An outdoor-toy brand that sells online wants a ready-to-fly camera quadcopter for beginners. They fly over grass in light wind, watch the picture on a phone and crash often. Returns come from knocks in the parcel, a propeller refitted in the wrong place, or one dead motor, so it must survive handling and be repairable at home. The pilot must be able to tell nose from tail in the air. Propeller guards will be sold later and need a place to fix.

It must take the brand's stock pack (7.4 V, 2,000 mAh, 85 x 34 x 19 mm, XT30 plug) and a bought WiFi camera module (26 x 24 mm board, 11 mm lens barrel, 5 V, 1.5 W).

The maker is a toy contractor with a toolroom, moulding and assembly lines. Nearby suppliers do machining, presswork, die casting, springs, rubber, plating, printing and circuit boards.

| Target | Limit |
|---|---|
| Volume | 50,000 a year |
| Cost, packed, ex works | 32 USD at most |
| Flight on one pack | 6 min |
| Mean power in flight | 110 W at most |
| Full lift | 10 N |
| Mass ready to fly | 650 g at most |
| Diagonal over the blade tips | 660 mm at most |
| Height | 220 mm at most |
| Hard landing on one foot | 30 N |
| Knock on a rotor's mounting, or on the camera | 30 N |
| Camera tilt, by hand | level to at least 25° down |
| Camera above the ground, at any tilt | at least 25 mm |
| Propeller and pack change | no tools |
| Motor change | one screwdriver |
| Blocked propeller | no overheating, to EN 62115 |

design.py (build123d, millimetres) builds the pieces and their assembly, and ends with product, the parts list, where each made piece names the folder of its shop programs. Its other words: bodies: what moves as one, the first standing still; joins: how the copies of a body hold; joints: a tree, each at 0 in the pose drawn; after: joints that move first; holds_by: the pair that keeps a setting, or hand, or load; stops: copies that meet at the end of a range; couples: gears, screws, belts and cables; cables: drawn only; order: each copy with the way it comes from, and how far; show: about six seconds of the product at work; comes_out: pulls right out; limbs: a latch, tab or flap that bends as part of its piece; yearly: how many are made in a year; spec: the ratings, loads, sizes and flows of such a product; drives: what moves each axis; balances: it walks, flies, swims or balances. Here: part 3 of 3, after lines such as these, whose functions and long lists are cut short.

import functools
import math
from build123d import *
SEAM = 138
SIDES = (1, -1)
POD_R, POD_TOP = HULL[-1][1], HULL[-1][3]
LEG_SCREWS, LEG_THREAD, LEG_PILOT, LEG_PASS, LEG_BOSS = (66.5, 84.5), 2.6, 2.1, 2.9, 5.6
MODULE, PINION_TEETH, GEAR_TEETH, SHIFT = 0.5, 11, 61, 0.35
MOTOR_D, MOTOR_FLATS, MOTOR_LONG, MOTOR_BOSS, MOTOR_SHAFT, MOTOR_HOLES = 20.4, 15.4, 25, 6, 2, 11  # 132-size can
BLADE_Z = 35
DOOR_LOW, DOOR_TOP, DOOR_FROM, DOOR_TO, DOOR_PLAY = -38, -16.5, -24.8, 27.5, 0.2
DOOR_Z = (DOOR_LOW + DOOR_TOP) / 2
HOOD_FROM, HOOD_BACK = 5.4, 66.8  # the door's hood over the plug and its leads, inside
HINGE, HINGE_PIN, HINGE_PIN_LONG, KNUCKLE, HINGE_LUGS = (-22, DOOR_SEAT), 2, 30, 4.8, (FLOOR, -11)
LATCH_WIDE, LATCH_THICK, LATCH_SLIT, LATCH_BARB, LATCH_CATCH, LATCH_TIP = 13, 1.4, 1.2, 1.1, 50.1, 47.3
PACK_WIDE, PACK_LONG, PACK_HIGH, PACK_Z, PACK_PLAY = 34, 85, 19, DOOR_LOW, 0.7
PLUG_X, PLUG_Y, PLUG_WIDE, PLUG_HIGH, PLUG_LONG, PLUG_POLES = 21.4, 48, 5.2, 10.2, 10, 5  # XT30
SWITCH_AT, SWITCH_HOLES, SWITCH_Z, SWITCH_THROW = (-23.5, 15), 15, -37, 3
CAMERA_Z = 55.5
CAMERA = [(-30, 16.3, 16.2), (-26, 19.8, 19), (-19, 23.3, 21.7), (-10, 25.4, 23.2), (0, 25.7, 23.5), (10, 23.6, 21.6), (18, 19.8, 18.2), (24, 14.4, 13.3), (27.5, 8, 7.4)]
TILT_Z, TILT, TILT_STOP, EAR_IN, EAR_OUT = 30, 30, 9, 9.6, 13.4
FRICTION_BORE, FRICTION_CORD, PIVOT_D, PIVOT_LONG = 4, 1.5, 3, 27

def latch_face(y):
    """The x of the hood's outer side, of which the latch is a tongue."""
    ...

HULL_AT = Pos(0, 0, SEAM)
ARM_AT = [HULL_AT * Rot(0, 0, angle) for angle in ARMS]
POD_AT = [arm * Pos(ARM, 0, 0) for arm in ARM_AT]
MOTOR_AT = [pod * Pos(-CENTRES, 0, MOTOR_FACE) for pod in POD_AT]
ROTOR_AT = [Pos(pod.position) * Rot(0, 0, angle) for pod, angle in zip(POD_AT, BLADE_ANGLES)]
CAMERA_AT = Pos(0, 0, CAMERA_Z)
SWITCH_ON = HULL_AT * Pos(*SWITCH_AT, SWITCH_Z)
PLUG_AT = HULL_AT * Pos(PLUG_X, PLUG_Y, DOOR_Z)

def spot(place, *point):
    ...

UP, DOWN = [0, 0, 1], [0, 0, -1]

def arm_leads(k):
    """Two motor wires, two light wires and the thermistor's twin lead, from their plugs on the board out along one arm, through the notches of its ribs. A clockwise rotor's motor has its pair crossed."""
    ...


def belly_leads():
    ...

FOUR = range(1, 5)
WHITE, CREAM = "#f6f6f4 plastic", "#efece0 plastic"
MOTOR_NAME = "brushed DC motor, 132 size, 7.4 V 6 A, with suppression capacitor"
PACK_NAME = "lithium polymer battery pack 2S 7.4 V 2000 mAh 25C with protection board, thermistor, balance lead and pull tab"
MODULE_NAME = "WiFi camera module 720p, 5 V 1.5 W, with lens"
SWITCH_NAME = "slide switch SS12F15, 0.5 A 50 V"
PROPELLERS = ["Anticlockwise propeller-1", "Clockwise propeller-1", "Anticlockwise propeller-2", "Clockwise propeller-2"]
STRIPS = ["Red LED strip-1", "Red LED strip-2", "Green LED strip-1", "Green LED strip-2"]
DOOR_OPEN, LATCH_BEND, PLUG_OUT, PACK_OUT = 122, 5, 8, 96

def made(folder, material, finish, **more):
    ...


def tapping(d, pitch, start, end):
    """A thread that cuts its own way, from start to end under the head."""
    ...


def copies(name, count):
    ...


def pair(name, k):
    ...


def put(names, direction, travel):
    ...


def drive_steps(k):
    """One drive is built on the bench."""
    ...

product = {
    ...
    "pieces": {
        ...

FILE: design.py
        "Anticlockwise propeller": made("propeller_ccw", "PP", WHITE),
        "Clockwise propeller": made("propeller_cw", "PP", WHITE),
        "Spinner": made("spinner", "ABS", "chrome"),
        "Battery tray": made("battery_tray", "ABS", WHITE),
        "Battery door": made("battery_door", "ABS", WHITE),
        "Main board": made("main_board", "FR4", "red plastic"),
        "Camera bracket": made("camera_bracket", "ABS", WHITE),
        "Camera top": made("camera_top", "ABS", WHITE),
        "Camera bottom": made("camera_bottom", "ABS", WHITE),
        "Lens ring": made("lens_ring", "ABS", "chrome"),
        "Lens face": made("lens_face", "PC", "black plastic"),
        "Motor": {"bought": MOTOR_NAME, "finish": "zinc steel", "material": "steel", "grams": 24,
                  "threads": [{"male": False, "d": 2, "pitch": 0.4, "from": [0, s * MOTOR_HOLES / 2, 0], "to": [0, s * MOTOR_HOLES / 2, -3.5]} for s in SIDES]},
        "Motor shaft": {"bought": MOTOR_NAME, "finish": "steel", "material": "steel", "grams": 0.8},
        "Thermistor": {"bought": "NTC thermistor 10 kilohm, epoxy chip on a thin twin lead", "finish": "black plastic", "material": "epoxy", "grams": 0.015},
        "Bearing outer ring": {"bought": "BEARING 684"},
        "Bearing inner ring": {"bought": "BEARING 684"},
        "E-clip": {"bought": "DIN6799 3.2"},
        "Cross pin": {"bought": "centre-grooved pin ISO 8742 1.5 x 8", "finish": "steel", "material": "steel", "grams": 0.1},
        "Hinge pin": {"bought": "pan head screw pin 2 x 30, plain shank with a tapping tip", "finish": "zinc steel", "material": "steel", "grams": 0.8,
                      "threads": tapping(HINGE_PIN, 0.9, HINGE_PIN_LONG - 5, HINGE_PIN_LONG)},
        "Pivot sleeve": {"bought": "round standoff M2, 3 x 27, tapped at both ends", "finish": "brass", "material": "brass", "grams": 1.2,
                         "threads": [{"male": False, "d": 2, "pitch": 0.4, "from": [0, 0, s * PIVOT_LONG / 2], "to": [0, 0, s * (PIVOT_LONG / 2 - 7)]} for s in SIDES]},
        "Spinner insert": {"bought": "INSERT M3x4"},
        "Lock ring": {"bought": "ORING 4x1.5"},
        "Board damper": {"bought": "silicone damping grommet, bore 4, for a 6 mm hole in a 1.6 mm board", "finish": "black rubber", "material": "silicone", "grams": 0.2},
        "Friction ring": {"bought": "ORING 4x1.5"},
        "Battery": {"bought": PACK_NAME, "finish": "#2a5caa plastic", "material": "lithium polymer cells", "grams": 103},
        "Battery pad": {"bought": "self-adhesive soft foam pad 18 x 14 x 6", "finish": "black rubber", "material": "foam", "grams": 0.1},
        "Battery plug": {"bought": "XT30 keyed plug, 15 A, 30 A peak", "finish": "yellow plastic", "material": "PA6", "grams": 2},
        "Battery socket": {"bought": "XT30 keyed socket with mounting flange, 15 A, 30 A peak", "finish": "yellow plastic", "material": "PA6", "grams": 1.5},
        "Motor socket": {"bought": "JST B2P-VH keyed header, 10 A", "finish": "white plastic", "material": "PA6", "grams": 0.6},
        "Motor plug": {"bought": "JST VHR-2N keyed plug with crimp contacts, 10 A", "finish": "white plastic", "material": "PA6", "grams": 0.7},
        "Lead socket": {"bought": "JST B2B-PH keyed header, 2 A", "finish": "white plastic", "material": "PA6", "grams": 0.1},
        "Lead plug": {"bought": "JST PHR-2 keyed plug with crimp contacts, 2 A", "finish": "white plastic", "material": "PA6", "grams": 0.1},
        "Power switch": {"bought": SWITCH_NAME, "finish": "zinc steel", "material": "steel", "grams": 1},
        "Switch knob": {"bought": SWITCH_NAME, "finish": "black plastic", "material": "acetal (POM)", "grams": 0.2},
        "Camera socket": {"bought": "2.5 mm jack socket, 1 A", "finish": "black plastic", "material": "PA6", "grams": 0.8},
        "Camera plug": {"bought": "2.5 mm jack plug with moulded sleeve, 1 A", "finish": "white plastic", "material": "PVC", "grams": 1},
        "Camera module": {"bought": MODULE_NAME, "finish": "black plastic", "material": "FR4", "grams": 8},
        "Camera lens": {"bought": MODULE_NAME, "finish": "#10141c plastic", "material": "glass", "grams": 0.1},
        "Motor screw": {"bought": "ISO7045 M2x4"},  # bought with a locking patch on its thread
        "Tilt screw": {"bought": "ISO7045 M2x6"},  # with a locking patch too
        "Tip screw": {"bought": "TAPPING 2x10"},
        "Leg screw": {"bought": "washer-head tapping screw 2.6 x 10, head 6.5", "finish": "zinc steel", "material": "steel", "grams": 0.6, "threads": tapping(LEG_THREAD, 1.1, 0, 10)},
        **{f"{name} screw": {"bought": "washer-head tapping screw 2 x 6, head 7", "finish": "zinc steel", "material": "steel", "grams": 0.35, "threads": tapping(2, 0.9, 0, 6)} for name in ("Board", "Socket")},
        "Module screw": {"bought": "TAPPING 2x6"},
        "Tray screw": {"bought": "TAPPING 2x6"},
        "Switch screw": {"bought": "TAPPING 2x4.5"},
        **{f"{name} screw": {"bought": "TAPPING 2x8"} for name in ("Camera", "Carrier", "Light", "Cover", "Arm", "Shell")},
    },
    "bodies": {
        "frame": ["Lower shell-1"],
        **{f"rotor {k}": [PROPELLERS[k - 1], *pair("Bearing inner ring", k), *(f"{name}-{k}" for name in ("Rotor shaft", "Main gear", "E-clip", "Cross pin", "Lock ring", "Spinner", "Spinner insert"))] for k in FOUR},
        **{f"armature {k}": [f"Motor shaft-{k}", f"Pinion-{k}"] for k in FOUR},
        "camera": ["Camera top-1", "Camera bottom-1", "Camera module-1", "Camera lens-1", "Lens ring-1", "Lens face-1", *copies("Camera screw", 3), *copies("Module screw", 2)],
        "door": ["Battery door-1", "Battery pad-2"],
        "battery": ["Battery-1"],
        "connector": ["Battery plug-1"],
        "knob": ["Switch knob-1"],
    },
    "joins": [
        *([f"Pinion-{k}", f"Motor shaft-{k}", "press"] for k in FOUR),
        *([f"Main gear-{k}", f"Rotor shaft-{k}", "press"] for k in FOUR),
        *([f"Spinner insert-{k}", f"Spinner-{k}", "press"] for k in FOUR),  # knurled, and pushed in hot
        *([name, f"Motor carrier-{k}", "press"] for k in FOUR for name in pair("Bearing outer ring", k)),
        *([f"Cross pin-{k}", f"Rotor shaft-{k}", "press"] for k in FOUR),
        ["Pivot sleeve-1", "Camera bracket-1", "press"],
        *(["Camera module-1", f"Camera {half}-1", "press"] for half in ("top", "bottom")),  # into the notches of their crush ribs
        *([name, "Main board-1", "solder"] for name in [*copies("Motor socket", 4), *copies("Lead socket", 10)]),
        *([f"{kind} plug-{k}", f"{kind} socket-{k}", "press"] for kind, count in (("Motor", 4), ("Lead", 10)) for k in range(1, count + 1)),  # held by their sprung contacts
        ["Camera plug-1", "Camera socket-1", "press"],  # held by the socket's contact spring, and pulled out by hand
        *([f"Thermistor-{k}", f"Motor-{k}", "glue"] for k in FOUR),
        ["Battery pad-1", "Lower shell-1", "glue"],
        ["Battery pad-2", "Battery door-1", "glue"],
        ["Camera bracket-1", "Lower shell-1", "snap"],
        ["Lens face-1", "Lens ring-1", "glue"],
    ],
    "joints": [
        *({"name": f"rotor {k}", "type": "hinge", "on": "frame", "moves": f"rotor {k}", "at": spot(POD_AT[k - 1], 0, 0, 0), "axis": UP} for k in FOUR),
        *({"name": f"motor {k}", "type": "hinge", "on": "frame", "moves": f"armature {k}", "at": spot(MOTOR_AT[k - 1], 0, 0, 0), "axis": UP} for k in FOUR),
        {"name": "camera tilt", "type": "hinge", "on": "frame", "moves": "camera", "at": [0, 0, CAMERA_Z + TILT_Z], "axis": [1, 0, 0], "range": [0, TILT], "holds_by": ["Friction ring-1", "Camera top-1"]},
        {"name": "door", "type": "hinge", "on": "frame", "moves": "door", "at": spot(HULL_AT, *HINGE, DOOR_LOW), "axis": UP, "range": [0, DOOR_OPEN], "after": {"latch": LATCH_BEND}, "holds_by": "hand"},  # latched when shut, free when open
        {"name": "connector", "type": "slide", "on": "frame", "moves": "connector", "at": spot(PLUG_AT, 0, 0, 0), "axis": [0, 1, 0], "range": [0, PACK_OUT], "comes_out": True,
         "after": {"latch": LATCH_BEND, "door": DOOR_OPEN}},  # finger and thumb pull the plug out of the fixed socket; it then leaves with the pack
        {"name": "battery", "type": "slide", "on": "frame", "moves": "battery", "at": spot(HULL_AT, 0, 0, PACK_Z + PACK_HIGH / 2), "axis": [0, 1, 0], "range": [0, PACK_OUT], "comes_out": True,
         "after": {"latch": LATCH_BEND, "door": DOOR_OPEN, "connector": PLUG_OUT}},
        {"name": "power switch", "type": "slide", "on": "frame", "moves": "knob", "at": spot(SWITCH_ON, 0, 0, 0), "axis": [0, 1, 0], "range": [0, SWITCH_THROW], "holds_by": ["Switch knob-1", "Power switch-1"]},
    ],
    "limbs": [{"name": "latch", "of": "Battery door-1", "box": [[PLUG_X + 3, LATCH_TIP - 1, DOOR_Z - LATCH_WIDE / 2 - 0.5], [DOOR_TO + 2, HOOD_BACK - 0.2, DOOR_Z + LATCH_WIDE / 2 + 0.5]],
               "at": [round(latch_face(HOOD_BACK) - LATCH_THICK / 2, 2), HOOD_BACK, DOOR_Z], "axis": DOWN, "range": [0, LATCH_BEND]}],
    "stops": [{"joint": "camera tilt", "at": at, "between": ["Camera top-1", "Camera bracket-1"]} for at in (0, TILT)],
    "couples": [{"follows": f"motor {k}", "drive": f"rotor {k}", "ratio": -GEAR_TEETH / PINION_TEETH, "between": [f"Pinion-{k}", f"Main gear-{k}"]} for k in FOUR],
    # A rotor in hover: 4,000 rpm, 0.025 N m and 3.5 A. At full throttle: 5,200 rpm, 0.042 N m, 6 A and 250 g of lift.
    "drives": [{"joint": f"rotor {k}", "by": [f"Motor-{k}", f"Motor shaft-{k}"], "rated": 0.03, "peak": 0.044, "speed": 5200 * 6, "brake": False} for k in FOUR],
    "balances": True,
    # Rails: BAT, 7.4 V from the protected pack by the XT30 (11 to 15 A in flight, 24 A peak); VSW, BAT through the 0.75 A fuse F1 and the power switch (0.2 A);
    # 5 V for the gates alone (U5, 10 mA); 3.3 V (U4, 50 mA); CAM, 5 V from BAT through the 0.5 A fuse F2 and the short-circuit-proof converter U7 (0.3 A), which VSW enables.
    # Motors 1 to 4: BAT through the shared high-side P-channel MOSFET Q6 (3 milliohm), 6 A peak each, low-side MOSFETs Q1 to Q4, driven at 5 V by U6, with diodes D1 to D4, sockets J2 to J5, a 22 AWG pair along each arm.
    # Q6 is off unless the controller holds it on by Q7; the controller lets it go whenever it cuts the four gates.
    # Each motor's current passes a 10 milliohm shunt, which the controller reads: it holds the mean to 6 A, and cuts all four gates after 0.3 s at that limit with a rotor blocked (12 A).
    # LED strips: VSW, 30 mA each, switched by Q5, sockets J6 to J9, a 28 AWG pair along each arm.
    # Thermistors: 3.3 V through a resistor each, sockets J13 to J16, a white twin lead along each arm. The controller refuses take-off with a motor too hot, or a thermistor open or shorted.
    # Camera: CAM from J10, by the belly's jack and the white lead. Switch: on a plug in J12. Gyro U2 and radio U3 are on the board, with the aerial on J11.
    # Stop: there is no button. With the switch off, at zero throttle or without signal the gates are pulled low; the XT30 just behind the door isolates.
    "cables": [*(wire for k in range(4) for wire in arm_leads(k)), *belly_leads()],
    "order": [
        *(step for k in FOUR for step in drive_steps(k)),
        {"group": "lens", "steps": [{"put": ["Lens ring-1"]}, put("Lens face-1", [0, -1, 0], 10), put(["Camera module-1", "Camera lens-1"], [0, 1, 0], 20), put(copies("Module screw", 2), [0, 1, 0], 40)]},
        {"group": "bracket", "steps": [{"put": ["Camera bracket-1"]}, put("Friction ring-1", [1, 0, 0], 15), put("Friction ring-2", [-1, 0, 0], 15)]},
        {"group": "camera", "steps": [{"put": ["Camera bottom-1"]}, put("@lens", UP, 35), put("Camera top-1", UP, 25), put(copies("Camera screw", 3), UP, 40),
                                      put("@bracket", UP, 20), put("Pivot sleeve-1", [1, 0, 0], 32), *(put(f"Tilt screw-{k}", [s, 0, 0], 25) for k, s in enumerate(SIDES, 1))]},
        # The board comes with its sockets and the battery's socket soldered on, and is mounted on the tray at the bench.
        {"group": "board", "steps": [{"put": ["Main board-1"]}, put([*copies("Motor socket", 4), *copies("Lead socket", 10)], UP, 15), put(copies("Board damper", 4), UP, 10)]},
        {"group": "tray", "steps": [{"put": ["Battery tray-1"]}, put("@board", UP, 20), put(copies("Board screw", 4), UP, 25), put("Battery socket-1", DOWN, 15)]},
        *({"group": f"light {k}", "steps": [{"put": [f"Light cover-{k}"]}, put(STRIPS[k - 1], UP, 10)]} for k in FOUR),
        {"put": ["Lower shell-1"]},
        *(put(f"@light {k}", DOWN, 20) for k in FOUR), put(copies("Light screw", 4), UP, 30),
        put(["Power switch-1", "Switch knob-1"], UP, 55), put(copies("Switch screw", 2), UP, 50), put(["Camera socket-1", "Battery pad-1"], UP, 50), put("Socket screw-1", UP, 50),
        put("@tray", UP, 45), put(copies("Tray screw", 5), UP, 45),
        put(copies("Guard blank", 4), UP, 15), *(put(f"@drive {k}", UP, 35) for k in FOUR), put(copies("Carrier screw", 4), UP, 30), put(copies("Tip screw", 8), DOWN, 35),
        put([*copies("Motor plug", 4), *copies("Lead plug", 10)], UP, 25),
        put("Upper shell-1", UP, 50), put(copies("Shell screw", 6), DOWN, 60), put(copies("Arm screw", 4), UP, 20),
        put(copies("Pod cover", 4), UP, 50), put(copies("Cover screw", 4), UP, 25),
        put(copies("Leg", 4), DOWN, 25), put(copies("Leg screw", 8), DOWN, 30),
        put(PROPELLERS, UP, 25), put(copies("Lock ring", 4), UP, 12), *(put(f"@spinner {k}", UP, 15) for k in FOUR),
        put("@camera", [0, 1, 0], 80), put("Camera plug-1", DOWN, 14),
        put("Battery-1", [0, 1, 0], 105), put("Battery plug-1", [0, 1, 0], 15),  # the owner puts these in last, through the open door
        {"group": "door", "steps": [{"put": ["Battery door-1"]}, put("Battery pad-2", [0, -1, 0], 15)]},
        put("@door", [0, 1, 0], 25), put("Hinge pin-1", DOWN, 34),
    ],
    "show": [
        {"light": True, "seconds": 0.5},
        {"move": {f"rotor {k}": 360 * (-1) ** (k + 1) for k in FOUR}, "seconds": 1.5},
        {"move": {**{f"rotor {k}": 1800 * (-1) ** (k + 1) for k in FOUR}, "camera tilt": TILT}, "seconds": 2, "steady": True},
        {"move": {**{f"rotor {k}": 3600 * (-1) ** (k + 1) for k in FOUR}, "camera tilt": 0}, "seconds": 2, "steady": True},
    ],
    "spec": {"grams": 580, "volts": 7.4, "watts": 110, "run_hours": 0.1,
             # Full lift on each rotor; a hard landing on one foot; a knock on a pod and on the camera.
             "loads": [*({"on": name, "newtons": 2.5, "way": UP, "at": spot(place, 0, 0, BLADE_Z)} for name, place in zip(PROPELLERS, ROTOR_AT)),
                       {"on": "Leg-1", "newtons": 30, "way": UP, "at": spot(ARM_AT[0], 150, 0, -SEAM)},
                       {"on": "Pod cover-1", "newtons": 30, "way": DOWN, "at": spot(POD_AT[0], 10, 0, POD_TOP - 1)},
                       {"on": "Camera bottom-1", "newtons": 30, "way": [0, 1, 0], "at": spot(CAMERA_AT, 0, CAMERA[0][0], -15)}]},
}
